# Serving arm for hired robot bars

**Who needs it and why**
- Event firms hire out robot bars by the night. Crews set them up in a hurry, guests lean on them and drinks get spilt.
- They need a six-axis collaborative robot arm with a two-finger gripper and a tablet that faces the guest being served.

**What it must do**
- Payload 5 kg at the tool face, gripper included; reach 850 mm
- Grip cups and bottles 50 to 75 mm across, up to 2 kg
- Every joint: 180°/s, and a full turn each way as far as the links leave room
- Put a cup back within 0.5 mm
- Notice a 5 N touch at the hand
- Power failure at rest: the load sinks 20 mm at most, yet a trapped person can push the arm away
- The tablet's support bears a guest's 150 N, pressing down

**What it must fit**
- Pedestal head: 200 mm across, four M8 threads on a 170 mm circle
- Tool face: ISO 9409-1-50-4-M6
- Our control box: 48 V behind a 10 A fuse, RS-485, one cable into the side of the base; 200 W in normal work
- Tablet: 254 x 166 x 9 mm, 0.5 kg, with its own 5 V charging lead

**Limits**
- Whole unit under 26 kg without the box's cable, so that two people can lift it
- IP54: splashes and wet cloths
- ISO 10218-1, working beside people
- A failed joint is changed on site within an hour with hand tools, and a changed arm returns to the same place

**Business**
- 4,000 arms a year; pedestal fittings and tablet supports are ordered in small lots
- Upper-middle price: a lost evening costs the hirer more than a dearer part, but waste still shows at this volume
- We are a robot builder with our own machining, electronics and assembly, and regular suppliers of castings, forgings, mouldings, sheet metal, sections, gears and motors

The designer's answer:

## What a full tray asks of the joints

The shoulder has the hardest static case. The payload alone makes 5 × 9.81 × 0.85 = 42 N m. The arm's own weight brings that to about 92 N m, and to about 106 stretched right out; both are estimates until the links are weighed.

At wrist 1, a load centred 90 mm beyond the tool face has a lever of √(99.7² + 189.6²) = 214 mm, so 5 kg makes 10.5 N m. Wrist 2 sees 9.3 N m at 190 mm. The base axis is vertical and carries only acceleration and side pushes.

## Layout

| Choice | Taken | Alternative, and why it loses |
|---|---|---|
| Links | Forearm beside the upper arm, axes 131 mm apart: 131 − 43 − 37.5 = 51 mm between the tubes | Both in one plane: the tubes meet early in the fold |
| Joint sizes | Three large, three small | Six large: about 7 kg more at 0.8 m adds 55 N m, and 147 N m at the shoulder exceeds its gear's permitted average of 108 |
| Gear | Strain wave, 101:1 | Planetary: 5 arc minutes of play is 1.2 mm at 850 mm, against 0.5 allowed |
| Drives | One board in each joint, chained by four power and two data wires | All in the box: 18 motor wires, plus brakes and encoders, through the base joint |
| Touch | Force sensor at the tool | Motor current: the gear loses about a quarter of the motor's torque; lifting 92 N m that is 31 N m, or 36 N at the hand |
| Tablet | Carried by the base joint, so it turns with the arm | Fixed stand: faces one guest only |

Links of 425 and 392 mm, with 100 mm from wrist 1 to wrist 3, put a downward-pointing tool 917 mm from the shoulder axis.

## Torque: needed and given

| | Large joints | Small joints |
|---|---|---|
| Worst static need | 92, or 106 stretched out | 10.5, or about 11.6 with the wrist's own weight |
| Gear: life rating / permitted average, N m | 67 / 108 | 7.8 / 11 |
| Joint peak, N m | 150 | 28 |
| Motor, lifting without end at 75% gear efficiency | 1.25 × 101 × 0.75 = 95 | 0.25 × 101 × 0.75 = 19 |

At 180°/s the motors turn at 30 × 101 = 3,030 rpm, under their 3,100 and 3,500. Crossed rollers in each gear carry the tilting load. The motor shafts run in 6805 or 6803 bearings.

## One hollow axle for everything

Gear, motor, brake and board sit in line round a wire tube. The tube turns with the output, carries the ring of the 19-bit output encoder and clears the motor shaft's bore by 1 mm all round.

The wires twist only between a tie on a still guide and one on the tube's bush. A full turn over about 130 mm is 2,770° a metre in the large joints; the small ones reach 3,520°. Fine-stranded PTFE wire is chosen for this; robot cables are usually rated for some 360° a metre, so its strain has to be worked out and its life tested. A slip ring would add wearing contacts to six joints.

## Holding, yet letting go

Without power a spring lifts a pin between the arms of a star on the motor shaft. The star slips between two linings: 2 × 0.35 × 150 N × 14 mm = 1.47 N m, or 148 N m at a large joint. That holds the stretched arm's 106. A push from outside must also overcome the gear's loss of a quarter: on the base axis at 850 mm the star yields at about 148 / 0.75 / 0.85 = 232 N. Small joints slip at 25 N m, or 33 when pushed from outside.

Eight star arms let a large joint move at most 45 / 101 = 0.45° before the pin catches, and four let a small one move 0.9°. Shoulder, elbow and wrist 1 together let the load sink 6.6 + 3.3 + 3.3 = 13 mm at 850 mm with the upper arm level, and 8.4 + 5.1 + 4.1 = 17.6 mm at the finger pads with the arm stretched right out; with six arms on the large stars that would be 22. A load that drops freely onto the pin then makes the star slip until its energy is spent. At the shoulder alone this adds about 6.6 × 92 / (148 / 0.75 − 92) = 5.8 mm at 850 mm, 19 in all, and 8.4 × 106 / (148 / 0.75 − 106) = 9.8 mm stretched out, 27 in all.

## Seams that open on site

Large seams have toothed flanges in a split V-clamp with two M5 screws. At 4 N m each screw pulls about 4 kN, and the 15° flanks turn this into some 29 kN along the axis. One wide tooth and one wide gap let the seam close one way only.

A clamp takes 14.5 mm of radius. In a 75 mm wrist it would leave a 46 mm neck, too narrow for the output flange's screw heads, which reach 49.5 mm across. The wrist therefore has 67 mm spigots with six radial M3 screws, unevenly spaced for the same reason as the teeth. Rubber bands cover both kinds of seam.

## Tubes

The upper tube is 86 × 3 mm. At the joint's peak its bored ends see 150,000 / 14,270 = 10.5 MPa, so stiffness decides. A mean 70 N m bends it by 0.36 mrad, about 0.2 mm at the hand. The ends are bonded over 20 mm; 150 N m in bending shears the glue at about 1.5 MPa.

## Pieces and processes

| Pieces | Material | Process and what it asks |
|---|---|---|
| Joint housings | A380 | Die-cast with three slides: every room opens along barrel or port, with 1° draft; seats machined |
| Motor end shields | A380 | Die-cast; pilot and bearing seat turned in one chucking |
| Elbow counterpart | A356 | Gravity die-cast round a sand core, since its hollow is wider than both mouths |
| Arm tubes | 6063-T6 | Sawn from extruded tube, ends bored |
| Base, mounting plate, tube ends, flanges, wire tubes, sensor housing | 6061-T6 | Turned; teeth and holes milled |
| Clamp halves | 7075-T6 | Turned as a ring, then slit |
| Sensor spider | 7075-T6 | Turned; four beams milled free |
| Motor shafts | 42CrMo4 | Turned, seats ground |
| Brake stars; clutch shims | C45; spring steel | Blanked |
| Brake pin | C45 | Turned, hardened, ground |
| Lids | PP | Moulded in colour |
| Wear rings, wire bushes | Acetal | Moulded |
| Flat rings | NBR | Pressed |
| Heat-sink plates, wire guides | 5052-H32 | Blanked; guides then bent |
| Base cover, bracket caps, drum pads | 5052-H32 | Laser-cut; pads then curved |
| Bracket drum; side tube and post | 6061-T6; 6063-T6 | Drum turned, tubes sawn; welded, polished: small lots repay no mould |

Gears, frameless motors, bearings, encoders, solenoids, seals, connectors and the 85 mm gripper are bought.

## The tablet's bracket

A drum hangs round the base joint on four dog-point screws, each standing in a bonded pad. It holds by shape, not by friction on paint. A guest's 150 N puts an estimated 340 N on a pad; over about 330 mm² of glue that is 1 MPa.

## Leads

Power runs in two AWG22 wires a pole as far as wrist 1, at most 4 A each without end and 6 A for seconds, then in AWG26 behind smaller fuses. A twisted data pair runs beside it. Both are tied at the ends of each arm tube.

The tablet's lead crosses the base joint outside, in a 600 mm loop between two clips.

## Building and changing a joint

Each joint is built and tried on the bench with its leads in. The arm then grows from the base outward, seam by seam, and each link's leads are plugged in as it goes on. Lids and calibration follow, then gripper and bracket. A lid's rim drops toward the back, so the board stands clear for the hand.

To change a joint, take off its lid and those beside it, part the plugs, roll back the bands and open the seams. Two 8 mm pins in the mounting plate put a changed arm back in place; the plate also adapts the base's 132 mm bolt circle to the pedestal's 170.

## Check against the brief

| Target | Verdict |
|---|---|
| 5 kg | Met at the tool face: a lever of √(99.7² + 99.6²) = 141 mm makes 6.9 N m at wrist 1, about 8 with the wrist's own weight, under its gear's 11. The shoulder's 106 N m stretched out is only 2% under its 108, so the links must be weighed first. At the finger pads it is only about 3.3 kg besides the gripper, where 2 kg is asked. With 5 kg centred 90 mm beyond the tool face, wrist 1's worst pose takes about 11.6 N m, just over its gear's permitted average of 11; 5 kg must be kept within about 75 mm |
| 850 mm reach | Met: 917 mm |
| Cups 50 to 75 mm, 2 kg | Met: opens 85 mm; at 140 N two pads hold 20 N with a friction of 20 / 280 = 0.07 |
| 180°/s | Met by motor speed; stretched out with a full load (106 N m against the motor's 95), to be tested; if the motor falls below 3,030 rpm at 106 / 101 / 0.75 = 1.4 N m, it needs a faster winding |
| Full turn each way | Met by the joints, open for the wires' life, but missed at the mounted shoulder: hanging straight down, the upper tube passes 95 mm from the base axis and meets the pedestal's head at 100. More offset is no cure, since the forearm hangs 95 + 43 − 131 = 7 mm from that axis; a question to the buyer: may the shoulder stop short of the pedestal? The elbow folds to about 160°, where the links meet |
| 0.5 mm; 5 N touch | To be tested |
| Sinks 20 mm at most | Missed: about 27 mm stretched right out, and 19 at 850 mm with the upper arm level, before any slip at elbow and wrist. The hollow base needs a capacitor on whose charge the drives lower all stars onto their pins without slip, which leaves 17.6 mm. Its size, its filling through the 10 A fuse and a way to keep it from draining back into the box have to be worked out; the charge and the pin's catch between eight arms have to be tested |
| Push away | To be tested sideways; missed upward: lifting a loaded, level arm takes (148 / 0.75 + 92) / 0.85 = 340 N, more than many can push, so a release by hand has to be worked out |
| 150 N on the tablet's support | Met by estimate: the side tube's weld sees 150 × 221.5 / 3,480 = 9.5 MPa, against about 65 in softened 6063; bond to be tested |
| Pedestal, tool face, tablet | Met: four holes on 170 mm; four M6 on 50 mm; a clip for 150 to 190 mm takes the 166 |
| 48 V, RS-485, one cable | Met: one M20 socket, six pins and earth |
| 200 W | To be tested; lifting 92 N m at full speed takes 92 × π / 0.75 = 385 W, so the mean over a serving has to be worked out |
| Under 26 kg | Met by estimate: 23.1 kg |
| IP54 | To be tested; lip seals, gaskets and sealed screws provided; the gripper's maker must state its rating |
| ISO 10218-1 | To be assessed; each drive board has two processors, each with its own encoder and brake switch; the gripper's 235 N must be capped at the 140 N that ISO/TS 15066 allows on a hand |
| Joint changed in an hour | To be tested; for the base or shoulder joint the bracket comes off first, and a spare base joint needs its pads bonded on beforehand |
| Same place after a change | Met at the base by the pins, whose play makes 0.02 / 132 × 850 = 0.13 mm each way at 850 mm; at the hand it rests on calibration, to be tested |
| Price | Not costed |

Two more points stay open. With a full load at 850 mm or further out, shoulder, wrist 1 and wrist 2 can work above their gears' life rating, which shortens life if done all evening; the hours have to be worked out, and larger gears fitted if they are too few. The tablet's lead bends to about 23 mm where 32 is usual for endless flexing, so it is a wear part until its loop is widened.

## Sinking and pushing away, still unsolved

The model that follows has neither the capacitor nor a release by hand, and can't go into production until both are worked out, fitted and tried. The buyer must also have answered the question about the shoulder's turn.

design.py (build123d, millimetres) builds the pieces and their assembly, and ends with product, the parts list, where each made piece names the folder of its shop programs. Part 1 of 4:

FILE: design.py
"""Six-axis collaborative arm, 5 kg payload and 850 mm reach, with a two-finger gripper and a tablet bracket."""

import math
from collections import namedtuple
from functools import cache

from build123d import *


# ---- Axes
SHOULDER_HEIGHT = 162.5  # mounting face to J2
SHOULDER_OFFSET = 137.8  # J1 to the middle of the upper tube
UPPER_ARM = 425  # J2 to J3
ELBOW_OFFSET = 131.2  # upper tube to lower tube
FOREARM = 392.2  # J3 to J4
WRIST_1_OFFSET = 126.7  # lower tube to J5
WRIST_2_OFFSET = 99.7  # J4 to J6
TOOL_OFFSET = 99.6  # J5 to the tool face
BASE_TURN = 107  # where the base's socket points, from +x
POSE = (73, 45.5, -113.5, 75, 109, -3.5)  # J1 from the socket, J2 from upright, J3 from straight, J4 to J6 from their ports
TRAVEL = 360
RATIO = 101  # 200 and 202 teeth, the toothed ring is the output
SPEED = 180  # degrees a second
PAYLOAD = 5  # kg at the tool face; the gripper counts toward it

# ---- Joint modules: (large, small). Z runs along the joint toward its lid, X along its side port.
MODULE_SIZES = dict(
    name=("Large", "Small"),
    barrel_r=(58.5, 38),
    port_r=(57.5, 37.3),
    blend=(7, 7),  # between barrel and port
    mouth=(-62.6, -47.2),  # output end of the housing
    shoulder=(62.6, 44.8),  # end of the port, where its flat ring starts
    rim=((11, 43, 62), (5, 24.5, 42)),  # height of the lid's seat at the back, in the middle and at the port
    room_r=(54.6, 34.7),  # inside the barrel, on the web
    web=(4, 3),  # wall between gear and motor
    window=((-6, 32, 18), (-5, 21, 14)),  # wire way into the port: from, to, width
    boss=((47, 8, 14), (26.5, 6.4, 11)),  # of the gear screws: inner radius, width, height
    lid_top=(71, 55.5),
    lid_round=(8, 9),
    lid_draft=(1.5, 2),
    lid_screw=(12, 6),  # M3
    lid_floor=(3, 1.5),  # under the screws' seals
    gear_face=(-54, -41),  # output face of the gear
    gear_seat=(-20, -17.5),  # its flexspline flange, on the web
    gear_r=(55, 35),
    gear_grip=(22, 14),  # outer ring and flexspline flange
    gear_screws=((12, 51, 4, 30), (9, 32, 3, 20)),  # count, radius, thread, length
    race_r=(42.5, 25.5),  # crossed rollers
    rollers=((36, 5), (28, 3.5)),  # count, diameter
    teeth_r=(31.4, 17.8),
    cam_width=(9, 6),
    flange_screws=((12, 35.75, 4, 12), (8, 22, 3, 10)),
    face_seal=(64, 37),  # bore of the O-ring between toothed ring and output flange, inside the screws
    flange_web=(5, 4),
    seal_r=(48.5, 30),  # land of the lip seal
    shaft_seal=((11, 14, 4), (7, 10, 3)),  # between motor shaft and output flange: radii, width
    flange_hub=(8, 6),  # seat of the wire tube
    wear_collar=(1.6, 1),
    stator_r=(35, 25),
    stack=(18, 8),
    winding=(5, 4),  # height of the end windings
    gap_r=(25.5, 17.5),  # stator bore
    rotor_bore=(15, 10),  # radius
    cup_wall=(3.5, 2.5),  # round the stator
    cup_top=(16, 4.5),
    pilot=(3.5, 2.5),  # of the end shield in the cup
    bearing=(("6805", 12.5, 14.42, 18.5, 7), ("6803", 8.5, 9.94, 13, 5)),  # radii of bore, inner ring and outside, width
    shaft_end_r=(11.5, 7.5),  # seats of wave generator and brake star
    sleeve_r=(14, 9.5),  # between wave generator and front bearing
    shaft_bore=(9.5, 6),  # radius
    tube=((7, 8.5), (3.75, 5)),  # radii of the wire tube
    tube_bearing=(("6703", 11.5, 4), ("6700", 7.5, 4)),  # under the output encoder: outer radius, width
    star=((8, 28), (4, 18)),  # arms, tip radius
    clutch=(150, 35),  # newtons of its wave spring, as fitted
    preload_free=(3, 1.8),  # height of the wave spring
    code_r=(20.5, 13),  # encoder rings
    post_r=(49, 31),  # circle of standoffs and lid screws
    posts=((45, 135, 225, 315), (60, 180, 300)),
    board_r=(53.5, 34.6),
    flat=(41, 27.5),  # the board ends here, so that wires pass
    bays=(((0, 90, 270), 28), ((0, 120, 240), 17.2)),  # of the heat-sink plate: directions, distance
    reader_angle=(90, 120),  # output encoder
    guide_angle=(225, 300),  # foot of the wire guide
    bridge=((22, 7.5, 7), (14, 5, 5)),  # row of six transistors: x, pitch, width
    plugs=((("Nano-Fit", 270, 36, 6), ("PH", 270, 36, -6), ("Nano-Fit", 0, 36.5, -5), ("PH", 0, 36.8, -16.5), ("MR30", 0, 36.5, 5.5), ("ZH", 90, 38, 16)),
           (("Nano-Fit", 240, 24, 1.2), ("PH", 240, 24, -8.8), ("Nano-Fit", 0, 23, -4.7), ("PH", 0, 23, -14.6), ("VH", 0, 22.4, 5.4), ("ZH", 120, 24, 10), ("XH", 240, 24, 9))),  # from J1: series, bay, distance, aside
    amps=((8, 8.2), (4, 2.4)),  # handed on to the next joint, and in the motor
    torque=((67, 150), (7.8, 28)),  # the gear's life rating and the joint's peak, N m; the gears bear 108 and 11 on average, and the motors lift 95 and 19 without end
)
LARGE, SMALL = map(namedtuple("Module", MODULE_SIZES)._make, zip(*MODULE_SIZES.values()))
DRAFT = 1  # die-cast walls
MOUTH_CHAMFER = 0.6
EDGE_BREAK = 0.4  # on milled edges that a hand meets
STACK_FOOT = -9  # the stator's shoulder
BEARING_LEDGE = 1.7  # under the front bearing; its bore is cut with the gear's, as the datum for the motor's seats
LEAD_ANGLE, LEAD_NOTCH = 18, 9  # where the motor leads leave the stator cup
BOND = 0.025  # glue line
PRESS, CAM_PRESS, DOWEL_PRESS = 0.005, 0.015, 0.01  # ground journals, wave generator's ground seat and reamed pin holes, on the radius
SLIP = 0.015  # pilots, on the radius
LOCATE, FLOAT = 0.005, 0.01  # bored seats that centre the gear's mesh, and those in which a bearing slides, on the radius
AIR_GAP, SLOTS, POLES = 0.6, 18, 20
SEAL_WIDTH, WEAR_SPIGOT, WEAR_PLAY = 4, 2, 0.4
GATE_FLAT = 1  # on a wear ring's rim: it sinks the gate's vestige clear of the flat ring
LID_WALL, LID_CROWN, LID_BEAD, LID_BEAD_ROUND, LID_POCKET = 2, 1.5, 5.5, 1.2, 6.6
LID_PANEL = (145, 15, 33, 0.6)  # raised field on the small lid's skirt: direction, width, top, rise
LID_SKIRT = 0.5  # above the housing's rim; it hides the gasket
GASKET_STRIP, GASKET = (3, 5), 3.4  # sponge under the lids: width, free and fitted height; squeezed by 32%, and by 10% if the stack strays by its full 1.1
FACE_SEAL, FACE_GROOVE = 1, (1.3, 0.8)  # the O-ring's cord, and its groove's width and depth
SCREW_SEAL, SOCKET_SEAL = 1, 0.5  # under screw heads and sockets, as fitted

# Heights above the stator cup, alike in both modules
SHIELD = 3
PRELOAD = 0.6  # wave spring behind the rear bearing, as fitted
BRAKE_SPRING, BRAKE_SPRING_FREE, BRAKE_SPRING_D, BRAKE_SPRING_WIRE, BRAKE_SPRING_COILS, BRAKE_STROKE = 6, 10, 5.1, 0.35, 9, 2  # 0.32 N with the pin in the star, 0.63 N with it out
PIN_D, PIN_BORE, PIN_FLOOR, PIN_TOP = 8, 5.5, 1, 15
PIN_BUSH_D, PIN_BUSH, PIN_VENT = 10, 8, 2
PIN_BOSS = PIN_FLOOR + PIN_BUSH
CLUTCH_FOOT, CLUTCH_SPRING, CLUTCH_SPRING_FREE, CLUTCH_FACE = 6, 2, 5, (0.5, 4.5)  # its faces reach from and to this far outside the shaft
SHIM, LINING, STAR, STAR_ARM = 0.5, 0.5, 1.5, 5
STAR_FOOT = CLUTCH_FOOT + 2 * SHIM + CLUTCH_SPRING + LINING
LININGS = (STAR_FOOT - LINING, STAR_FOOT + STAR)
SHIMS = (CLUTCH_FOOT, LININGS[0] - SHIM, LININGS[1] + LINING)
SHAFT_TOP, SHAFT_PITCH, SHAFT_FLAT, MOTOR_RING_LIP = 14.5, 0.5, 0.6, 1
BOARD_POST, BOARD, SPACER, SINK, LID_POST = 15, 1.6, 3, 2, 20
BOARD_FOOT = SHIELD + BOARD_POST
SINK_FOOT = BOARD_FOOT + BOARD + SPACER
SINK_TOP = SINK_FOOT + SINK
CODE_TOP, CODE_RING, CODE_HUB, CODE_SCREW = 29, 3.5, 3.6, 3
TUBE_TOP = CODE_TOP + CODE_HUB
TUBE_FLAT, TUBE_FLAT_ANGLE, TUBE_COLLAR = 0.4, 220, 1.5
GUIDE, GUIDE_WIDTH, GUIDE_RISE, GUIDE_FOOT, GUIDE_SCREWS = 1.5, 12, 10.5, 10, 5.5  # bracket over the wire tube
TIE_NECK, TIE_SEAT, TIE_LIFT, TIE_APART = 4, 3, 1.6, 2.8  # a cable tie's seat across and along; the wires' middles over it, and from power to data
GUIDE_TAB, GUIDE_HEAD = 1.6, (7, 2)  # the guide's upright tab: its face from the axis, and its head
GUIDE_TIE = GUIDE_RISE + 2 * GUIDE + TIE_SEAT / 2
WIRE_BUSH, WIRE_BUSH_HEAD, WIRE_BUSH_WALL, WIRE_BUSH_PRESS = 4, 1.4, 0.8, 0.04
TONGUE, TONGUE_THICK, TONGUE_NOTCH, BUSH_TIE = 8.5, 2, 0.6, 5.5  # the bush's tongue and its tie, from the wire tube's end
SOLENOID_D, SOLENOID, SOLENOID_EARS, SOLENOID_FOOT, BRAKE_OHMS = 11, 14, 16, 2, 17
READER = (6, 12, 9.4)  # output encoder's read head
MOTOR_READER_ANGLE = 80
GAP_PAD, BAY_R = 2.5, 70  # the transistors squeeze the pad to 2

# ---- Clamped connections: toothed flanges in a split V-clamp. Z = 0 is the seam.
NECK_R, ELBOW_NECK_R = 42, 32
NECK_WALL, LIP, LIP_EDGE, FLANK = 2.5, 3, 2.2, 15
TEETH, TOOTH, TOOTH_PLAY, TOOTH_LEAD = 9, 0.6, 0.02, 0.25  # they stand this far each side of the seam
TOOTH_RELIEF = 0.3  # output flanges and tube ends have deeper gaps, so that each seam bears on their tips alone
TOOTH_GAPS = [180 / TEETH * k for k in (*range(2, 2 * TEETH, 2), -1)]  # where each starts: one wide tooth and one wide gap let a seam close one way only
NEAR_SHOULDER, FAR_SHOULDER = 5.4, 7.2
CLAMP_WIDTH, CLAMP_DEPTH, CLAMP_GAP = 10.4, 14.5, 1.2
CLAMP_SCREW_AT, CLAMP_POCKET, CLAMP_SEAT, CLAMP_THREAD = 7.8, 8.8, 10, 11  # outside the neck, across the head's bore, and from the split
CLAMP_FLAT = 3.2  # outside the screw, where its pocket breaks out
CLAMP_FOAM = (3.5, 0.75, 0.5)  # tape round the teeth: width, free and fitted thickness
BAND, BAND_PLAY, STRETCH = 1.4, 0.1, 0.75  # flat rings are moulded under size
PORT_SEAM = LARGE.shoulder + NEAR_SHOULDER
OUTPUT_SEAM = SHOULDER_OFFSET - PORT_SEAM

# ---- Screwed connections: a spigot in a collar, with radial screws under the flat ring
COLLAR, COLLAR_R, SPIGOT, SPIGOT_R = 6.4, 36.3, 7, 33.5
WRIST_SCREW_ANGLES = (20, 90, 150, 210, 270, 340)  # uneven, so that a collar fits one way only
WRIST_SCREWS, WRIST_SCREW_AT = len(WRIST_SCREW_ANGLES), 3  # from the shoulder
WRIST_GAP = WRIST_2_OFFSET + SMALL.mouth - SMALL.shoulder
SPIGOT_END = SMALL.mouth - WRIST_GAP + COLLAR - SPIGOT
LONG_SHOULDER = SMALL.shoulder + WRIST_1_OFFSET - WRIST_2_OFFSET  # the port of wrist 2

# ---- Base
PLATE_R, PLATE, PLATE_BOLT_R, PLATE_THREAD = 95, 20, 85, 15  # head plate of the pedestal
BASE_R, BASE_FOOT, BASE_NECK, BASE_ROOM_R = 74.5, 22, 5, 51
BASE_HEIGHT = SHOULDER_HEIGHT - OUTPUT_SEAM
BASE_BOLT_R, BASE_BOLT_HOLE, BASE_PIN_R = 66, 8.5, 66  # four M8 and two 8 mm pins
SCALLOP_FLOOR, SCALLOP_R, SCALLOP_ANGLE = 18, 8.3, 50
SCALLOP_BREAK_ARC = 26  # the chamfer on each floor's edge runs out before the flanks
SOCKET_Z, SOCKET_FACE, SOCKET_PAD, SOCKET_HEXAGON = 22, 71, 36, (24, 6)  # arm socket, M20 x 1.5; its spot face takes a 24 mm socket wrench
BASE_TIE = (-70, 45)  # direction and height of the tie mount for its leads
COVER_R, COVER, COVER_RECESS, COVER_SCREW_R, COVER_GASKET_R = 60, 1.5, 4, 56.5, 53.5
COVER_GASKET, COVER_GASKET_FREE = 1, 1.5  # foam
BASE_DECK, EARTH_R = 7, 35.5

# ---- Tubes and elbow
UPPER_R, LOWER_R, TUBE_WALL = 43, 37.5, 3
FLARE_LAND, UPPER_FLARE, LOWER_FLARE = 5, 13, 10
LAP, LAP_WALL, LAP_BORE = 20, 2.7, 5.5  # bonded length of the tube ends; there the tube's bored wall, and both walls together
ELBOW_R, ELBOW_SHOULDER = 47.5, 64
ELBOW_WALL, ELBOW_END_WALL = 4, 6
ELBOW_INLET = ELBOW_OFFSET - OUTPUT_SEAM
ELBOW_OUTLET = ELBOW_SHOULDER + NEAR_SHOULDER
ELBOW_BORE_R = ELBOW_NECK_R - NECK_WALL - 1
INSERT_RIM = 2
TIE_MOUNT, TIE_ANGLE = (11, 10, 3), -4  # and where it lies in a housing
UPPER_START = PORT_SEAM + FAR_SHOULDER + FLARE_LAND + UPPER_FLARE
LOWER_START = ELBOW_OUTLET + FAR_SHOULDER + FLARE_LAND + LOWER_FLARE
UPPER_TUBE = UPPER_ARM - 2 * UPPER_START
LOWER_TUBE = FOREARM - LOWER_START - SMALL.shoulder - WRIST_GAP - INSERT_RIM

# ---- Tool end. Z = 0 is the tool face, ISO 9409-1-50-4-M6
TOOL_R, TOOL_PROUD, TOOL_THICK = 31.5, 6.5, 14
TOOL_BOLT_R, TOOL_RECESS_R, TOOL_RECESS, TOOL_THREAD = 25, 15.75, 6, 8
TOOL_PIN_D, TOOL_PIN, TOOL_PIN_DEPTH = 6, 10, 6  # m6 in H7
SENSOR_R = 37.5
SENSOR_BACK = -(TOOL_OFFSET + SMALL.mouth - WRIST_GAP)
SPIDER_TOP, LEDGE_TOP, LEDGE_BACK, LEDGE_R = -15, -21, -25, 23
SPIDER_HUB_R, SPIDER_BEAM, SPIDER_BOLT_R, HUB_BOLT_R = 12, 4, 27.3, 8
HUB_SCREW_SEAT, HUB_PIN = -TOOL_RECESS - 4, 8
TOOL_SOCKET_Z, TOOL_SOCKET_FACE = -33, 36.5
TOOL_BOARD_WIDTH, TOOL_PLUGS = 30, 11.2
TOOL_FEED = ((1, -18.5), (9, -17))  # the board's plugs for power and data, under the output flange's trough

# ---- Gripper, 85 mm stroke: (y, z) from the tool face
COUPLING, GRIPPER_R, PALM = 11, 37.5, 85
COUPLING_SLOT, COUPLING_SLOT_DEPTH = (8, 6.02), 4.5  # for the tool pin
KNUCKLE_PIVOT, LINK_PIVOT, KNUCKLE_END = (30.6, 66), (12.7, 72.5), (62, 62)
LINK_REACH = (37.5, 43)
FINGER_OPEN, FINGER_FOOT, FINGER_TIP, FINGER_WIDTH = 42.5, 123, 160, 22
GRIP_TRAVEL, WRAP_TRAVEL = 46.1, 12  # until the pads meet; and of a bar against its spring, as the finger curls round its work
WRAP_SPRING_R, WRAP_SPRING_WIRE, WRAP_SPRING_COIL, WRAP_SPRING_TIPS = 3.3, 0.7, (2, 5.8), (-1, 9)
LAMP = (-10, 23)  # direction, height
GRIPPER_SCREWS = (56, 30)

# ---- Tablet bracket, in the frame of the base joint
DRUM_R, DRUM_WALL, DRUM_TOP, DRUM_LIP_R, DRUM_LIP = 66.5, 4.5, 80, 58, 5
DRUM_EDGE = (-37, 4, 72)  # lower edge at the back, in the middle and at the port
DRUM_SCREWS = ((72, 38), (-72, 38), (145, -14), (-145, -14))  # direction, height: each one's dog point stands in a pad
DRUM_SCREW, DOG = 8, (3.5, 2.5)  # length of the M5, and its dog point
DRUM_PAD, DRUM_PAD_ARC, DRUM_PAD_HEIGHT, DRUM_PAD_HOLE = 3, 24, 14, 3.6
LEAD_D, CLIP_WIDTH, CLIP_BAND, CLIP_REACH, CLIP_THREAD = 3.2, 10, 1.2, 9.5, 7  # the tablet's lead and its two P-clips
DRUM_CLIP, PLATE_CLIP = (-125, 55), (-30, -7)  # direction and height of their screws, on the drum and on the mounting plate's rim
LEAD_RISE = 20  # the lead is taped up the drum this many degrees beside its clip
LEAD_LOOP = ((85, -40, 130), (130, 5, 30), (220, 5, 30), (150, -15, 80))  # radius, direction and height of its way behind the base
SIDE_R, SIDE_Z, SIDE_END, BRACKET_WALL = 25, -1, 316, 2
POST_R, POST_AT, POST_TOP = 22.5, 288, 64
END_CAP, POST_CAP = 2, 6
TABLET, TABLET_SCREEN = (254, 9, 166), (224, 132)
TABLET_KEY, TABLET_KEY_AT = (20, 3, 0.8), 87
GLASS, GLASS_ROOM = 1, 1  # the screen's thickness, and the room round it
TABLET_TURN, TABLET_FOOT = -24, 15  # about the post, and above its cap
HOLDER_SCREWS, HOLDER_EAR = ((-10, -14), (10, -14)), 3
HOLDER_SPIGOT = 6

UP = (Align.CENTER, Align.CENTER, Align.MIN)
DOWN = (Align.CENTER, Align.CENTER, Align.MAX)
FLIP = Rot(180, 0, 0)


# ---- Helpers
def slope(degrees):
    return math.tan(math.radians(degrees))


def polar(r, degrees, *z):
    return (r * math.cos(math.radians(degrees)), r * math.sin(math.radians(degrees)), *z)


def bolt_circle(count, r):
    """Evenly spaced places, none toward +X."""
    return [polar(r, (k + 0.5) * 360 / count) for k in range(count)]


def post_places(j):
    return [polar(j.post_r, a) for a in j.posts]


def hub_pin_places():
    return [(HUB_BOLT_R, 0), (-HUB_BOLT_R, 0)]


def radial(r, degrees, z):
    """A place on a cylinder about Z, its own Z pointing outward."""
    return Rot(0, 0, degrees) * Pos(r, 0, z) * Rot(0, 90, 0)


def port(x):
    """A place on the side port, its own Z pointing out of it."""
    return Location(Plane((x, 0, 0), x_dir=(0, 0, 1), z_dir=(1, 0, 0)))


def wrist_screw_places(z):
    return [radial(COLLAR_R, a, z) for a in WRIST_SCREW_ANGLES]


def chamfered(corners):
    """An outline of (r, z); a third number chamfers that corner."""
    points = []
    for before, corner, after in zip([corners[-1], *corners], corners, [*corners[1:], corners[0]]):
        for other in (before, after) if len(corner) > 2 else ():
            share = corner[2] / math.dist(corner[:2], other[:2])
            points.append(tuple(c + (o - c) * share for c, o in zip(corner[:2], other)))
        if len(corner) == 2:
            points.append(corner)
    return points


def half_section(corners):
    with BuildSketch(Plane.XZ) as sketch:
        with BuildLine():
            Polyline(*chamfered(corners), close=True)
        make_face()
    return sketch.sketch


def turned(corners):
    with BuildPart() as piece:
        revolve(half_section(corners), Axis.Z)
    return piece.part


def ring_outline(inner, outer, foot, top):
    return [(inner, foot), (outer, foot), (outer, top), (inner, top)]


def above_arc(r, heights, lift=0):
    """All that lies above an arc across X: the seat of a lid, or the lower edge of the drum."""
    back, middle, front = (z + lift for z in heights)
    reach, far = r + 4, 130
    with BuildPart() as room:
        with BuildSketch(Plane.XZ):
            with BuildLine():
                ThreePointArc((-reach, back), (0, middle), (reach, front))
                Polyline((reach, front), (far, front), (far, far), (-far, far), (-far, back), (-reach, back))
            make_face()
        extrude(amount=far, both=True)
    return room.part


def above_rim(j, lift=0):
    return above_arc(j.barrel_r, j.rim, lift)


# ---- Connections
LIP_ROOT = LIP_EDGE + LIP * slope(FLANK)


def lip_outline(neck, shoulder):
    """A clamp flange from its bore over the lip to the shoulder, before the teeth are cut."""
    return [(neck - NECK_WALL, TOOTH), (neck + LIP, TOOTH, 0.3), (neck + LIP, -LIP_EDGE), (neck, -LIP_ROOT), (neck, -shoulder)]


@cache
def tooth_gaps(neck, relief=0):
    """The gaps between the face teeth, with a lead-in on each flank; two like flanges mesh when one is turned over about X."""
    inner, outer, arc, floor = neck - NECK_WALL - 2, neck + LIP + 2, 180 / TEETH, -TOOTH - relief
    lead = [(-1, floor), (TOOTH_PLAY, floor), (TOOTH_PLAY, TOOTH - TOOTH_LEAD), (TOOTH_PLAY + TOOTH_LEAD + TOOTH, 2 * TOOTH), (-1, 2 * TOOTH)]
    with BuildPart() as gap:
        revolve(half_section(ring_outline(inner, outer, floor, 2 * TOOTH)), Axis.Z, arc)
        for angle, side in ((0, -1), (arc, 1)):
            with BuildSketch(Plane.YZ.rotated((0, 0, angle)).offset(inner + 0.5)):
                with BuildLine():
                    Polyline(*((side * y, z) for y, z in lead), close=True)
                make_face()
            extrude(amount=outer - inner - 1, dir=polar(1, angle, 0))
    with BuildPart() as gaps:
        with Locations(*[Rot(0, 0, a) for a in TOOTH_GAPS]):
            add(gap.part)
    return gaps.part


def clamp_outline(neck):
    bore, floor, half = neck + 0.4, neck + LIP + CLAMP_FOAM[2], CLAMP_WIDTH / 2
    wide, narrow = (LIP_ROOT - (r - neck) * slope(FLANK) for r in (bore, floor))
    return [(bore, -half), (neck + CLAMP_DEPTH, -half, 0.3), (neck + CLAMP_DEPTH, half, 0.3), (bore, half), (bore, wide), (floor, narrow), (floor, -narrow), (bore, -wide)]


def clamp_half(neck):
    """One end takes the screw's head, the other the thread of its partner's screw; at 4 N m they press the flanges together with 29 kN."""
    x = neck + CLAMP_SCREW_AT
    with BuildPart() as clamp:
        revolve(half_section(clamp_outline(neck)), Axis.Z)
        split(bisect_by=Plane.XZ.offset(-CLAMP_GAP / 2), keep=Keep.BOTTOM)
        with Locations(Pos(x, CLAMP_SEAT) * Rot(-90, 0, 0)):
            Hole(CLEARANCE[5] / 2)
            Cylinder(CLAMP_POCKET / 2, neck, align=UP, mode=Mode.SUBTRACT)
            with Locations((CLAMP_FLAT, 0)):
                Box(CLAMP_DEPTH, CLAMP_DEPTH, neck, align=(Align.MIN, Align.CENTER, Align.MIN), mode=Mode.SUBTRACT)
        with Locations(Pos(-x, CLAMP_GAP / 2) * Rot(90, 0, 0)):
            Hole(2.5, CLAMP_THREAD)
    return clamp.part


def make_clamp_half():
    return clamp_half(NECK_R)


def make_elbow_clamp_half():
    return clamp_half(ELBOW_NECK_R)


def flat_ring(seat_r, foot, top):
    """A rubber band, stretched over a clamp or a ring of screws."""
    # its bore is drawn as moulded and its outside as stretched
    foot, top = foot + BAND_PLAY, top - BAND_PLAY
    return turned([(seat_r - STRETCH, foot), (seat_r + BAND, foot), (seat_r + BAND, top, 0.4), (seat_r - STRETCH, top)])


def make_large_flat_ring():
    return flat_ring(NECK_R + CLAMP_DEPTH, -NEAR_SHOULDER, FAR_SHOULDER)


def make_elbow_flat_ring():
    return flat_ring(ELBOW_NECK_R + CLAMP_DEPTH, -NEAR_SHOULDER, FAR_SHOULDER)


def make_small_flat_ring():
    return flat_ring(COLLAR_R, 0, WRIST_GAP)


def wear_ring(j):
    """Floats in the housing's mouth; the edge of the flat ring slides on its collar."""
    outer = (NECK_R + CLAMP_DEPTH if j is LARGE else COLLAR_R) - 0.25
    inner, seat, foot, top = j.gear_r - 1.9, j.gear_r - WEAR_PLAY, j.mouth - j.wear_collar, j.mouth + WEAR_SPIGOT
    with BuildPart() as ring:
        revolve(half_section([(inner, foot), (outer, foot), (outer, j.mouth), (seat, j.mouth), (seat, top, 0.3), (inner, top)]), Axis.Z)
        split(bisect_by=Plane.YZ.offset(outer - GATE_FLAT), keep=Keep.BOTTOM)
    return ring.part


def make_large_wear_ring():
    return wear_ring(LARGE)


def make_small_wear_ring():
    return wear_ring(SMALL)


def countersunk_holes(places):
    """For ISO 14581 M3 through a collar."""
    with BuildPart() as holes:
        with Locations(*places):
            add(turned([(0, 1.1), (4, 1.1), (1.6, -1.3), (1.6, -4), (0, -4)]))
    return holes.part


# ---- Joint housings: die-cast, with one slide each for gear room, motor room and port
def housing_skin(j, end, rooms=(), stock=0, lift=0):
    """The T of barrel and port, up to the lid's seat."""
    with BuildPart() as skin:
        Cylinder(j.barrel_r, 4 * j.barrel_r, rotation=(0, 0, 180))
        Cylinder(j.port_r, end + 20, rotation=(0, 90, 0), align=UP)
        for room in rooms:
            add(room, mode=Mode.SUBTRACT)
        fillet(skin.edges().filter_by(GeomType.BSPLINE).sort_by(SortBy.LENGTH)[-1], j.blend)
        split(bisect_by=Plane.XY.offset(j.mouth - stock))
        split(bisect_by=Plane.YZ.offset(end + stock), keep=Keep.BOTTOM)
        add(above_rim(j, lift), mode=Mode.SUBTRACT)
    return skin.part


def front_bearing_foot(j):
    return j.gear_seat + j.web - 0.5 - j.bearing[4]


def rear_bearing_foot(j):
    return STACK_FOOT + j.stack + 3.5


def gear_room(j, stock=0):
    """Bore and seat of the gear, round the hub of the front bearing."""
    hub_r, hub_foot, seat = j.bearing[3] + 2.5, front_bearing_foot(j) - 1.5, j.gear_seat - stock
    lean = (seat - j.mouth) * slope(DRAFT) * bool(stock)
    mouth = [(j.gear_r - stock, j.mouth - 2)] if stock else [(j.gear_r + 0.4, j.mouth - 2), (j.gear_r + 0.4, j.mouth), (j.gear_r, j.mouth + 0.4)]
    return turned([(0, j.mouth - 2), *mouth, (j.gear_r - stock - lean, seat), (hub_r + 2 + stock, seat), (hub_r + 2, j.gear_seat + 0.3), (hub_r + 0.4, j.gear_seat + 0.3), (hub_r, hub_foot), (0, hub_foot)])


def barrel_room(j):
    floor = j.gear_seat + j.web
    return turned([(0, floor), (j.room_r, floor, 0.8), (j.room_r + (j.lid_top - floor) * slope(DRAFT), j.lid_top), (0, j.lid_top)])


@cache
def motor_room(j, stock=0):
    """All that is open toward the lid: bearing seat, stator cup, and the ribbed wire room round it."""
    floor, top, foot = j.gear_seat + j.web, j.cup_top + stock, front_bearing_foot(j)
    cup_r, seat_r, bore_r = j.stator_r + j.cup_wall, j.bearing[3] + FLOAT - stock, j.stator_r + BOND - stock
    count, ledge_r = j.gear_screws[0], j.bearing[3] - BEARING_LEDGE - stock
    boss_r, boss_width, boss_height = j.boss
    with BuildPart() as room:
        add(barrel_room(j))
        revolve(half_section([(0, floor), (cup_r + (top - floor) * slope(DRAFT), floor), (cup_r, top), (0, top)]), Axis.Z, mode=Mode.SUBTRACT)
        with BuildSketch(Plane.XY.offset(j.gear_seat)):  # bosses of the gear screws
            with PolarLocations(boss_r + 10, count, 180 / count):
                SlotOverall(20, boss_width + 1)
        extrude(amount=boss_height, taper=2, mode=Mode.SUBTRACT)
        with BuildSketch(Plane.XY.offset(j.gear_seat)):  # posts of the end shield
            with PolarLocations(j.post_r + 4, len(j.posts), j.posts[0]):
                SlotOverall(20, 8 if j is LARGE else 6.8)
        extrude(amount=j.cup_top - 0.6 - j.gear_seat, taper=DRAFT, mode=Mode.SUBTRACT)
        with Locations(*[(x, y, top) for x, y in post_places(j)]):  # their pads, which are faced
            Cylinder(2.9, 2, align=DOWN, mode=Mode.SUBTRACT)
        if j is LARGE:
            with BuildSketch(Plane.XY.offset(j.gear_seat)):  # ribs from cup to barrel, none in the wire way
                with PolarLocations((cup_r + j.room_r) / 2, count - 2, 540 / count, 360 - 720 / count):
                    Rectangle(j.room_r - cup_r + 4, 2.8)
            extrude(amount=j.cup_top - 8 - j.gear_seat, taper=DRAFT, mode=Mode.SUBTRACT)
        revolve(half_section([(0, foot - 1.5), (ledge_r - stock / 2, foot - 1.5), (ledge_r, foot + stock), (seat_r - stock / 2, foot + stock), (seat_r, floor, 0.4 + stock), (j.stator_r - 1.6, floor),
                              (j.stator_r - 1.3, STACK_FOOT + stock), (bore_r - stock, STACK_FOOT + stock), (bore_r, top - 0.4), (bore_r + 0.4, top), (0, top)]), Axis.Z)
        with BuildSketch(Plane.XY.offset(top)):  # notch for the motor leads
            with PolarLocations(j.stator_r + 1, 1, LEAD_ANGLE):
                Rectangle(2 * j.cup_wall + 1, LEAD_NOTCH)
        extrude(amount=STACK_FOOT + j.stack - top, taper=3)
    return room.part


def port_room(j, end):
    """The hollow of the port, down to the barrel, and the window for the wires."""
    low, high, width = j.window
    bore, lean = NECK_R - NECK_WALL if j is LARGE else SPIGOT_R - 0.8, (end + 2) * slope(DRAFT)
    with BuildPart() as hollow:
        revolve(half_section([(0, 0), (bore - lean, 0), (bore, end + 2), (0, end + 2)]), Axis.Z)
        if j is LARGE:  # pockets round the neck, between six ribs
            inner, outer = NECK_R + LIP + 0.4, j.port_r - 3
            with BuildPart():
                revolve(half_section([(inner + lean, 0), (outer - lean, 0), (outer, end + 2), (inner, end + 2)]), Axis.Z)
                with BuildSketch(), PolarLocations(NECK_R + 8, 6, 30):
                    Rectangle(18, 2 + 2 * lean)
                extrude(amount=j.shoulder - 0.5, taper=DRAFT, mode=Mode.SUBTRACT)
    with BuildPart() as room:
        with Locations(port(0)):
            add(hollow.part)
        Cylinder(j.barrel_r, 4 * j.barrel_r, rotation=(0, 0, 180), mode=Mode.SUBTRACT)
        with BuildSketch(Plane.YZ.offset(j.barrel_r + 1)), Locations((0, (low + high) / 2)):
            RectangleRounded(width, high - low, 4)
        extrude(amount=-6)
    return room.part


def housing(j, shoulder):
    count, radius, thread, length = j.gear_screws
    end = shoulder + (NEAR_SHOULDER + TOOTH if j is LARGE else COLLAR)
    with BuildPart() as case:
        add(housing_skin(j, shoulder, (gear_room(j), motor_room(j))))
        if j is LARGE:
            with Locations(port(PORT_SEAM)):
                add(turned([(0, TOOTH), *lip_outline(NECK_R, NEAR_SHOULDER)[1:], (0, -NEAR_SHOULDER)]))
                add(tooth_gaps(NECK_R), mode=Mode.SUBTRACT)
        else:
            with Locations(port(shoulder)):
                Cylinder(COLLAR_R, COLLAR, align=UP)
                add(turned([(0, COLLAR - SPIGOT), (SPIGOT_R, COLLAR - SPIGOT), (SPIGOT_R, COLLAR - 0.4), (SPIGOT_R + 0.4, COLLAR), (0, COLLAR)]), mode=Mode.SUBTRACT)
                add(countersunk_holes(wrist_screw_places(WRIST_SCREW_AT)), mode=Mode.SUBTRACT)
        add(port_room(j, end), mode=Mode.SUBTRACT)
        revolve(half_section([(j.barrel_r - MOUTH_CHAMFER - 1, j.mouth - 1), (j.barrel_r + 1, j.mouth - 1), (j.barrel_r + 1, j.mouth + MOUTH_CHAMFER + 1)]), Axis.Z, mode=Mode.SUBTRACT)
        with Locations(*[(x, y, j.gear_seat) for x, y in bolt_circle(count, radius)]):
            Cylinder(thread / 2, length - j.gear_grip + 1.2, align=UP, mode=Mode.SUBTRACT)
        with Locations(*[(x, y, j.cup_top) for x, y in post_places(j)]):
            Cylinder(1.5, 6, align=DOWN, mode=Mode.SUBTRACT)
    return case.part


def make_large_housing():
    return housing(LARGE, LARGE.shoulder)


def make_small_housing():
    return housing(SMALL, SMALL.shoulder)


def make_long_housing():
    return housing(SMALL, LONG_SHOULDER)


# ---- Lids
def lid_dome(j, inset=0):
    """The crowned cup that a lid is cut from, or with an inset the room in it."""
    r_foot = j.barrel_r + 0.9 + j.rim[0] * slope(j.lid_draft) - inset
    top = j.lid_top - inset
    r_top = r_foot - (top - LID_CROWN) * slope(j.lid_draft)
    with BuildPart() as dome:
        with BuildSketch(Plane.XZ) as outline:
            with BuildLine():
                Polyline((0, top), (0, 0), (r_foot, 0), (r_top, top - LID_CROWN))
                TangentArc((0, top), (r_top, top - LID_CROWN), tangent=(1, 0))
            make_face()
            fillet(outline.vertices().sort_by(Axis.Y)[-2], j.lid_round - inset)
        revolve(axis=Axis.Z)
    return dome.part


def lid_seat(j):
    return j.cup_top + SINK_TOP + LID_POST


def lid_notches(j, foot, width):
    """The screws' pockets, which run out through the lid's shoulder; or, wider, their walls."""
    with BuildPart() as notches:
        with BuildSketch(Plane.XY.offset(foot)), PolarLocations(j.post_r + 10, len(j.posts), j.posts[0]):
            SlotCenterToCenter(20, width)
        extrude(amount=14, taper=-2)
    return notches.part


def lid_panel(j):
    angle, width, top, rise = LID_PANEL
    with BuildPart() as panel:
        with BuildSketch(), PolarLocations(j.barrel_r, 1, angle):
            Rectangle(10, width)
        extrude(amount=top, taper=DRAFT)
        add(lid_dome(j, -rise), mode=Mode.INTERSECT)
    return panel.part


def lid_skin(j):
    """The dome with the rounded bead along its rim and the screw pockets."""
    with BuildPart() as skin:
        Cone(j.barrel_r + 2.4, j.barrel_r + 2.4 - j.lid_top * slope(DRAFT), j.lid_top, align=UP)
        add(above_rim(j, LID_BEAD), mode=Mode.SUBTRACT)
        fillet(skin.edges().filter_by(GeomType.BSPLINE), LID_BEAD_ROUND)
        add(lid_dome(j))
        if j is SMALL:
            add(lid_panel(j))
        add(lid_notches(j, lid_seat(j) + j.lid_floor, LID_POCKET), mode=Mode.SUBTRACT)
    return skin.part


def lid_room(j):
    with BuildPart() as room:
        add(lid_dome(j, LID_WALL))
        add(lid_notches(j, lid_seat(j), LID_POCKET + 2.6), mode=Mode.SUBTRACT)
        with BuildPart():  # rebate for the gasket
            Cylinder(j.barrel_r + 0.4, j.lid_top, align=UP)
            add(above_rim(j, GASKET), mode=Mode.SUBTRACT)
        with Locations(*[(x, y, lid_seat(j)) for x, y in post_places(j)]):
            Cone(1.75, 1.7, j.lid_floor, align=UP)
    return room.part


def lid(j):
    with BuildPart() as cap:
        add(lid_skin(j))
        add(lid_room(j), mode=Mode.SUBTRACT)
        add(above_rim(j, LID_SKIRT), mode=Mode.INTERSECT)
    return cap.part


def make_large_lid():
    return lid(LARGE)


def make_small_lid():
    return lid(SMALL)


def lid_gasket(j):
    """A strip stuck along the housing's rim, its ends glued together."""
    width, height = GASKET_STRIP
    with BuildPart() as gasket:
        revolve(half_section(ring_outline(j.barrel_r - width, j.barrel_r, 0, j.lid_top)), Axis.Z)
        add(above_rim(j), mode=Mode.INTERSECT)
        add(above_rim(j, height), mode=Mode.SUBTRACT)
    return gasket.part


def make_large_lid_gasket():
    return lid_gasket(LARGE)


def make_small_lid_gasket():
    return lid_gasket(SMALL)


# ---- Turning parts of a joint
def flange_hub_foot(j):
    return j.gear_face - j.flange_web - j.flange_hub


def output_flange_outline(j, trough=True):
    """Its hub takes the shaft's seal and the wire tube; the screws' heads lie in the trough round it."""
    face, floor, foot = j.gear_face, j.gear_face - j.flange_web, flange_hub_foot(j)
    pilot_r, tube_r, pocket_r = j.race_r - 0.3 + SLIP, j.tube[1] + FLOAT, j.shaft_seal[1]
    if j is LARGE:
        end = [(r, -OUTPUT_SEAM - z, *rest) for r, z, *rest in lip_outline(NECK_R, NEAR_SHOULDER)] + [(j.seal_r, NEAR_SHOULDER - OUTPUT_SEAM)]
    else:
        end = [(j.flange_screws[1] + 3.3, SPIGOT_END, 0.3), (SPIGOT_R - SLIP, SPIGOT_END, 0.4), (SPIGOT_R - SLIP, SPIGOT_END + SPIGOT), (j.seal_r, SPIGOT_END + SPIGOT)]
    under = [(pocket_r + 3, foot), (pocket_r + 3, floor), (end[0][0], floor)] if trough else [(end[0][0], foot)]
    return [(tube_r, foot, 0.3), *under, *end, (j.seal_r, face + 2, 0.8), (pilot_r, face + 2, 0.3), (pilot_r, face), (pocket_r, face, 0.4), (pocket_r, floor), (tube_r, floor)]


def face_groove(j):
    """Its radii: the O-ring lies against the outer wall."""
    outer = j.face_seal / 2 + FACE_SEAL
    return outer - FACE_GROOVE[0], outer


def output_flange(j):
    count, radius, thread, _ = j.flange_screws
    with BuildPart() as flange:
        revolve(half_section(output_flange_outline(j)), Axis.Z)
        revolve(half_section(ring_outline(*face_groove(j), j.gear_face - FACE_GROOVE[1], j.gear_face)), Axis.Z, mode=Mode.SUBTRACT)
        with Locations(*[(x, y, j.gear_face) for x, y in bolt_circle(count, radius)]):
            Cylinder(CLEARANCE[thread] / 2, j.flange_web, align=DOWN, mode=Mode.SUBTRACT)
        if j is LARGE:
            with Locations(Pos(0, 0, -OUTPUT_SEAM) * FLIP):
                add(tooth_gaps(NECK_R, TOOTH_RELIEF), mode=Mode.SUBTRACT)
        else:
            with Locations(*wrist_screw_places(j.mouth - WRIST_GAP + WRIST_SCREW_AT)):
                Cylinder(1.5, 12, align=DOWN, mode=Mode.SUBTRACT)
    return flange.part


def make_large_output_flange():
    return output_flange(LARGE)


def make_small_output_flange():
    return output_flange(SMALL)


def motor_shaft_outline(j):
    """From the seal's land over the wave generator's seat, front journal, rotor seat and rear journal to the clutch and the thread of the code ring."""
    _, journal, ring_r, _, width = j.bearing
    land_r, _, land = j.shaft_seal
    journal, cam_r, end_r, step_r, seat_r = journal + PRESS, j.shaft_end_r + CAM_PRESS, j.shaft_end_r, ring_r - 0.34, j.rotor_bore - SLIP
    foot, cam_foot, top, front, rear = j.gear_face - land - 0.2, j.gear_face + 1.5, j.cup_top + SHAFT_TOP, front_bearing_foot(j) + width, rear_bearing_foot(j)
    cam_top, rotor_foot, brake = cam_foot + j.cam_width + 0.3, STACK_FOOT - 2, j.cup_top + CLUTCH_FOOT
    return [(j.shaft_bore, foot), (land_r, foot, 0.5), (land_r, cam_foot - 1), (cam_r, cam_foot), (cam_r, cam_top), (journal, cam_top, 0.3), (journal, front), (step_r, front), (step_r, rotor_foot - 2),
            (j.rotor_bore + 1.5, rotor_foot - 2), (j.rotor_bore + 1.5, rotor_foot), (seat_r, rotor_foot), (seat_r, rear - 1.5), (step_r, rear - 0.7), (step_r, rear),
            (journal, rear), (journal, brake, 0.3), (end_r, brake), (end_r, top, 0.3), (j.shaft_bore, top)]


def motor_shaft(j):
    with BuildPart() as shaft:
        revolve(half_section(motor_shaft_outline(j)), Axis.Z)
        with Locations((0, 0, j.cup_top + CLUTCH_FOOT)), PolarLocations(j.shaft_end_r - SHAFT_FLAT, 2):  # two flats drive the clutch's shims
            Box(2, j.shaft_end_r, SHAFT_TOP, align=(Align.MIN, Align.CENTER, Align.MIN), mode=Mode.SUBTRACT)
    return shaft.part


def make_large_motor_shaft():
    return motor_shaft(LARGE)


def make_small_motor_shaft():
    return motor_shaft(SMALL)


def bearing_sleeve_outline(j):
    """The wave generator holds it against the front bearing, which takes the gear's thrust both ways."""
    bore, foot, top = j.bearing[1] + 0.05, j.gear_face + 1.5 + j.cam_width, front_bearing_foot(j)
    return [(bore, foot), (j.sleeve_r, foot), (j.sleeve_r, top), (bore, top, 0.3)]


def make_large_bearing_sleeve():
    return turned(bearing_sleeve_outline(LARGE))


def make_small_bearing_sleeve():
    return turned(bearing_sleeve_outline(SMALL))


def wire_tube_outline(j):
    """Bonded into the output flange and borne in the heat sink plate; it shields the wires and brings the output's angle back to the encoder."""
    inner, outer = j.tube[0], j.tube[1] - LOCATE
    seat, top = flange_hub_foot(j), j.cup_top + TUBE_TOP
    return [(inner, seat - TUBE_COLLAR, 0.6), (j.tube[1] + 1, seat - TUBE_COLLAR), (j.tube[1] + 1, seat), (outer, seat), (outer, top, 0.3), (inner, top, 0.4)]


def wire_tube(j):
    with BuildPart() as tube:
        revolve(half_section(wire_tube_outline(j)), Axis.Z)
        with Locations((0, 0, j.cup_top + CODE_TOP)), PolarLocations(j.tube[1] - TUBE_FLAT, 1, TUBE_FLAT_ANGLE):  # clocks and stops the code ring
            Box(2, j.tube[1], CODE_HUB, align=(Align.MIN, Align.CENTER, Align.MIN), mode=Mode.SUBTRACT)
    return tube.part


def make_large_wire_tube():
    return wire_tube(LARGE)


def make_small_wire_tube():
    return wire_tube(SMALL)


def tongue_face(j):
    return j.tube[0] - WIRE_BUSH_WALL + 0.2


def wire_bush(j):
    """A rounded mouth for the wire tube's outer end, which is Z = 0, with a notched tongue to tie the wires to."""
    bore, outer, head = j.tube[0] - WIRE_BUSH_WALL, j.tube[0] + WIRE_BUSH_PRESS, j.tube[1] + 1
    with BuildPart() as bush:
        revolve(half_section([(bore, -WIRE_BUSH_HEAD), (head, -WIRE_BUSH_HEAD), (head, 0), (outer, 0), (outer, WIRE_BUSH, 0.3), (bore, WIRE_BUSH)]), Axis.Z)
        fillet(bush.faces().sort_by(Axis.Z)[0].inner_wires()[0].edges(), WIRE_BUSH_HEAD)
        with BuildSketch(), Locations((tongue_face(j) + TONGUE_THICK / 2, 0)):
            Rectangle(TONGUE_THICK, TIE_NECK)
        extrude(amount=-TONGUE, taper=0.5)
        with Locations((tongue_face(j) + TONGUE_THICK, 0, -BUSH_TIE)):
            Box(2 * TONGUE_NOTCH, TIE_NECK, TIE_SEAT, mode=Mode.SUBTRACT)
    return bush.part


def make_large_wire_bush():
    return wire_bush(LARGE)


def make_small_wire_bush():
    return wire_bush(SMALL)


def brake_pin_at(j):
    return (-j.star[1] - 2, 0)


def shield_roof(j):
    return rear_bearing_foot(j) + j.bearing[4] + PRELOAD - j.cup_top


def shield_pilot_r(j):
    return j.stator_r + BOND - SLIP


def end_shield(j, stock=0):
    """Closes the stator cup, carries the rear bearing and guides the brake pin. Z = 0 lies on the cup."""
    seat_r, roof, pilot_r, foot = j.bearing[3] + FLOAT, shield_roof(j), shield_pilot_r(j), -j.pilot - stock
    with BuildPart() as shield:
        with BuildSketch(Plane.XY.offset(-stock)) as plate:
            Circle(j.stator_r + j.cup_wall)
            with PolarLocations(j.post_r - 8, len(j.posts), j.posts[0]):
                SlotOverall(23, 7)
            fillet([v for v in plate.vertices() if abs(math.hypot(v.X, v.Y) - j.stator_r - j.cup_wall) < 0.01 and abs(v.Y) > 0.01], 2)
        extrude(amount=SHIELD - 0.3 + stock, taper=DRAFT)
        with Locations(*post_places(j)):  # pads of the standoffs, which are faced
            Cylinder(3.2, SHIELD + stock, align=UP)
        revolve(half_section([(0, foot), (pilot_r + stock, foot, 0.3), (pilot_r + stock * 1.3, -stock), (seat_r + 3, -stock), (seat_r + 2.6, roof + 1.4), (0, roof + 1.4)]), Axis.Z)
        with Locations(brake_pin_at(j)):
            Cone(PIN_BUSH_D / 2 + 1.8, PIN_BUSH_D / 2 + 1.5, PIN_BOSS, align=UP)
        revolve(half_section([(seat_r + 2.6, foot), (j.stator_r - 1.2, foot), (j.stator_r - 1.4, 0), (seat_r + 3, 0)]), Axis.Z, mode=Mode.SUBTRACT)  # room for the end winding
        revolve(half_section([(0, foot), (seat_r + 0.4 - stock, foot), (seat_r - stock, 0.4 - j.pilot), (seat_r - 1.6 * stock, roof - stock), (seat_r - 2, roof - stock),
                              (seat_r - 2.1, roof + 1.4), (0, roof + 1.4)]), Axis.Z, mode=Mode.SUBTRACT)
        with Locations((*brake_pin_at(j), PIN_FLOOR + stock)):
            if stock:
                Cone(PIN_BUSH_D / 2 - 2 * stock, PIN_BUSH_D / 2 - stock, PIN_BUSH, align=UP, mode=Mode.SUBTRACT)
            else:
                Cylinder(PIN_BUSH_D / 2, PIN_BUSH, align=UP, mode=Mode.SUBTRACT)
                Hole(PIN_VENT / 2)
        if not stock:
            with Locations(*post_places(j)):
                Hole(CLEARANCE[3] / 2)
    return shield.part


def make_large_end_shield():
    return end_shield(LARGE)


def make_small_end_shield():
    return end_shield(SMALL)


def brake_star(j):
    arms, tip = j.star
    hub = j.shaft_end_r + 5
    with BuildPart() as star:
        with BuildSketch() as outline:
            Circle(hub)
            with PolarLocations(tip / 2, arms, 180 / arms):
                RectangleRounded(tip - 0.2, STAR_ARM, 0.8)
            fillet([v for v in outline.vertices() if abs(math.hypot(v.X, v.Y) - hub) < 0.01 and abs(v.Y) > 0.01], 1.5)
            Circle(j.shaft_end_r + 0.1, mode=Mode.SUBTRACT)
        extrude(amount=STAR)
    return star.part


def make_large_brake_star():
    return brake_star(LARGE)


def make_small_brake_star():
    return brake_star(SMALL)

def clutch_shim(j):
    """Keyed on the shaft's flats, so that the star slips on its linings and on nothing else."""
    with BuildPart() as shim:
        with BuildSketch() as bore:
            Circle(j.shaft_end_r + 0.1)
            Rectangle(2 * (j.shaft_end_r - SHAFT_FLAT + 0.08), 3 * j.shaft_end_r, mode=Mode.INTERSECT)
        Cylinder(j.shaft_end_r + CLUTCH_FACE[1], SHIM, align=UP)
        extrude(bore.sketch, SHIM, mode=Mode.SUBTRACT)
    return shim.part


def make_large_clutch_shim():
    return clutch_shim(LARGE)


def make_small_clutch_shim():
    return clutch_shim(SMALL)


def brake_pin_outline():
    """Drawn pushed down by the solenoid; without power the spring inside it lifts its body out of the bush, between the star's arms.
    To let go, the motor first backs the star off the pin. With its coil at 90 C the solenoid starts with 0.86 N against 0.36 of spring and weight, and holds with 1.3 against 0.67."""
    foot, roof, body_r = PIN_FLOOR + 0.3, PIN_FLOOR + BRAKE_SPRING, PIN_D / 2 - 0.02
    return [(0, roof), (PIN_BORE / 2, roof), (PIN_BORE / 2, foot), (body_r, foot, 0.3), (body_r, PIN_BOSS, 0.2), (1.5, PIN_BOSS), (1.5, PIN_TOP, 0.3), (0, PIN_TOP)]


def make_brake_pin():
    return turned(brake_pin_outline())


def make_brake_spring():
    return turned(ring_outline(BRAKE_SPRING_D / 2 - BRAKE_SPRING_WIRE, BRAKE_SPRING_D / 2, 0, BRAKE_SPRING))


def drive_board(j):
    with BuildPart() as board:
        with BuildSketch():
            Circle(j.board_r)
            split(bisect_by=Plane.YZ.offset(j.flat), keep=Keep.BOTTOM)
            Circle(j.tube[1] + 1, mode=Mode.SUBTRACT)
            with Locations(*post_places(j)):
                Circle(1.6, mode=Mode.SUBTRACT)
            with Locations(brake_pin_at(j)):  # the solenoid's rod
                Circle(1.75, mode=Mode.SUBTRACT)
        extrude(amount=BOARD)
    return board.part


def make_large_drive_board():
    return drive_board(LARGE)


def make_small_drive_board():
    return drive_board(SMALL)


def solenoid_screw_places(j):
    return [(brake_pin_at(j)[0], side * SOLENOID_EARS / 2) for side in (-1, 1)]


def guide_screw_places(j, angle=0):
    return [tuple(Vector(j.code_r + GUIDE_FOOT - 1.5, side * GUIDE_SCREWS / 2).rotate(Axis.Z, angle))[:2] for side in (-1, 1)]


def wire_guide(j):
    """A cranked strip over the turning wire tube; the wires are tied to the neck of its upright tab. Z = 0 lies on the heat sink plate."""
    inner, outer, top, back = j.code_r + 1, j.code_r + 1 + GUIDE, GUIDE_RISE + GUIDE, GUIDE_TAB + GUIDE
    (head_width, head), chin, half = GUIDE_HEAD, GUIDE_TIE + TIE_SEAT / 2, GUIDE_WIDTH / 2
    with BuildPart() as guide:
        with BuildSketch(Plane.XZ) as side:
            Polygon((inner, 0), (outer + GUIDE_FOOT, 0), (outer + GUIDE_FOOT, GUIDE), (outer, GUIDE), (outer, top), (back, top), (back, chin + head), (GUIDE_TAB, chin + head),
                    (GUIDE_TAB, GUIDE_RISE), (inner, GUIDE_RISE), align=None)
            for radius, corners in ((GUIDE, ((outer, GUIDE), (inner, GUIDE_RISE), (back, top))), (2 * GUIDE, ((inner, 0), (outer, top), (GUIDE_TAB, GUIDE_RISE)))):
                fillet([side.vertices().sort_by_distance((*corner, 0))[0] for corner in corners], radius)
        extrude(amount=half, both=True)
        with BuildSketch():  # the arm tapers to the neck
            Polygon((0, TIE_NECK / 2), (back + 2 * GUIDE, TIE_NECK / 2), (inner - 2 * GUIDE, half), (0, half), align=None)
            mirror(about=Plane.XZ)
        extrude(amount=chin, mode=Mode.SUBTRACT)
        with Locations((GUIDE_TAB, 0, chin)), GridLocations(0, head_width + half, 1, 2):
            Box(4 * GUIDE, half, head, align=UP, mode=Mode.SUBTRACT)
        with Locations(*guide_screw_places(j)):
            Hole(CLEARANCE[2] / 2)
    return guide.part


def make_large_wire_guide():
    return wire_guide(LARGE)


def make_small_wire_guide():
    return wire_guide(SMALL)


def heat_sink_plate(j, stock=0):
    """It finds its place on the wire tube's bearing before the standoffs clamp it to the board."""
    directions, distance = j.bays
    with BuildPart() as plate:
        with BuildSketch() as outline:
            Polygon(*post_places(j), align=None)
            offset(amount=3.8)
            with Locations(*[polar(distance + BAY_R, a) for a in directions]):  # bays for the plugs
                Circle(BAY_R, mode=Mode.SUBTRACT)
            with PolarLocations(j.code_r + 10, 1, j.reader_angle):  # notch for the encoder's reader
                RectangleRounded(21, READER[1] + 2, 1, mode=Mode.SUBTRACT)
            Circle(j.tube_bearing[1] + SLIP - stock, mode=Mode.SUBTRACT)
            with Locations(*post_places(j), brake_pin_at(j)):
                Circle(CLEARANCE[3] / 2, mode=Mode.SUBTRACT)
            with Locations(*solenoid_screw_places(j), *guide_screw_places(j, j.guide_angle)):
                Circle(1, mode=Mode.SUBTRACT)
        extrude(outline.sketch, SINK)
    return plate.part


def make_large_heat_sink_plate():
    return heat_sink_plate(LARGE)


def make_small_heat_sink_plate():
    return heat_sink_plate(SMALL)


def gap_pad(j):
    """Carries the heat of the six transistors into the plate."""
    x, pitch, width = j.bridge
    with BuildPart() as pad:
        with BuildSketch(), Locations((x, 0)):
            RectangleRounded(width, 6 * pitch, 1)
        extrude(amount=GAP_PAD)
    return pad.part


def make_large_gap_pad():
    return gap_pad(LARGE)


def make_small_gap_pad():
    return gap_pad(SMALL)


# ---- Base
def make_mounting_plate():
    with BuildPart() as plate:
        Cylinder(PLATE_R, PLATE, align=DOWN)
        chamfer(plate.edges().sort_by(Axis.Z)[-1], 1)
        with Locations(*bolt_circle(4, BASE_BOLT_R)):
            Hole(4, PLATE_THREAD)
        with Locations((0, BASE_PIN_R), (0, -BASE_PIN_R)):
            Hole(4 - DOWEL_PRESS, 10)
        with PolarLocations(PLATE_BOLT_R, 4):  # to the pedestal
            CounterBoreHole(4.5, 7.5, 9)
        with Locations(radial(PLATE_R, *PLATE_CLIP)):
            Hole(2, CLIP_THREAD)
    return plate.part


def base_outline():
    lip = [(r, BASE_HEIGHT + z, *rest) for r, z, *rest in lip_outline(NECK_R, NEAR_SHOULDER)]
    top = BASE_HEIGHT - NEAR_SHOULDER
    return [*lip, (LARGE.port_r, top, 0.4), (LARGE.port_r, top - BASE_NECK), (BASE_R, BASE_FOOT, 3), (BASE_R, 0, 0.6), (COVER_R + 0.3, 0, 0.3), (COVER_R + 0.3, COVER_RECESS),
            (COVER_GASKET_R, COVER_RECESS), (COVER_GASKET_R, COVER_RECESS + COVER_GASKET), (BASE_ROOM_R, COVER_RECESS + COVER_GASKET),
            (BASE_ROOM_R, top - BASE_DECK), (EARTH_R - 4.5, top - BASE_DECK), (EARTH_R - 4.5, top), (lip[0][0], top)]


def scallop_chamfer():
    with BuildPart() as wedge:
        revolve(half_section([(BASE_R - EDGE_BREAK, SCALLOP_FLOOR), (BASE_R + 1, SCALLOP_FLOOR - EDGE_BREAK - 1), (BASE_R + 1, SCALLOP_FLOOR + 1)]), Axis.Z, SCALLOP_BREAK_ARC)
    return wedge.part


def make_base():
    with BuildPart() as base:
        revolve(half_section(base_outline()), Axis.Z)
        with Locations((0, 0, BASE_HEIGHT)):
            add(tooth_gaps(NECK_R), mode=Mode.SUBTRACT)
        with BuildSketch(Plane.XY.offset(SCALLOP_FLOOR)) as scallops:  # for the bolt heads
            with PolarLocations(BASE_BOLT_R - SCALLOP_R / math.sin(math.radians(SCALLOP_ANGLE)), 4, 45):
                Polygon((0, 0), polar(35, -SCALLOP_ANGLE), polar(35, SCALLOP_ANGLE), align=None)
            fillet(scallops.vertices().sort_by_distance((0, 0, 0))[:4], SCALLOP_R)
        extrude(amount=BASE_HEIGHT, mode=Mode.SUBTRACT)
        with PolarLocations(0, 4, 45 - SCALLOP_BREAK_ARC / 2):
            add(scallop_chamfer(), mode=Mode.SUBTRACT)
        with Locations(*bolt_circle(4, BASE_BOLT_R)):
            Hole(BASE_BOLT_HOLE / 2)
        with BuildSketch():  # hole and slot for the pins
            with Locations((0, BASE_PIN_R)):
                Circle(4.01)
            with Locations((0, -BASE_PIN_R)):
                SlotOverall(10, 8.02, rotation=90)
        extrude(amount=9, mode=Mode.SUBTRACT)
        with Locations(*[(x, y, COVER_RECESS) for x, y in bolt_circle(3, COVER_SCREW_R)]):
            Cylinder(1.5, 6, align=UP, mode=Mode.SUBTRACT)
        with Locations((0, EARTH_R, BASE_HEIGHT - NEAR_SHOULDER - BASE_DECK)):
            Cylinder(2, BASE_DECK, align=UP, mode=Mode.SUBTRACT)
        with Locations(radial(SOCKET_FACE, 0, SOCKET_Z)):
            Cylinder(SOCKET_PAD / 2, 10, align=UP, mode=Mode.SUBTRACT)
            Cylinder(10, 25, align=DOWN, mode=Mode.SUBTRACT)
    return base.part


def make_base_cover():
    with BuildPart() as cover:
        Cylinder(COVER_R, COVER, align=UP)
        with Locations(*bolt_circle(3, COVER_SCREW_R)):
            Hole(CLEARANCE[3] / 2)
    return cover.part


def make_base_gasket():
    return turned(ring_outline(BASE_ROOM_R - 2, COVER_GASKET_R - 0.3, 0, COVER_GASKET_FREE))


# ---- Tubes and elbow
def tube_end_outline(neck, flare_r, tube_r, flare):
    """The flared end of a tube: clamp flange, cone, and a spigot that is bonded in while a jig clocks the teeth."""
    land = -FAR_SHOULDER - FLARE_LAND
    foot, spigot_r = land - flare, tube_r - LAP_WALL - 2 * BOND
    bore = neck - NECK_WALL
    return [*lip_outline(neck, FAR_SHOULDER), (flare_r, -FAR_SHOULDER, 0.4), (flare_r, land, 0.8), (tube_r, foot), (spigot_r, foot), (spigot_r, foot - LAP, 0.8),
            (tube_r - LAP_BORE, foot - LAP, 0.5), (tube_r - LAP_BORE, foot), (bore, land)]


def upper_tube_end_outline():
    return tube_end_outline(NECK_R, LARGE.port_r, UPPER_R, UPPER_FLARE)


def lower_tube_end_outline():
    return tube_end_outline(ELBOW_NECK_R, ELBOW_R, LOWER_R, LOWER_FLARE)
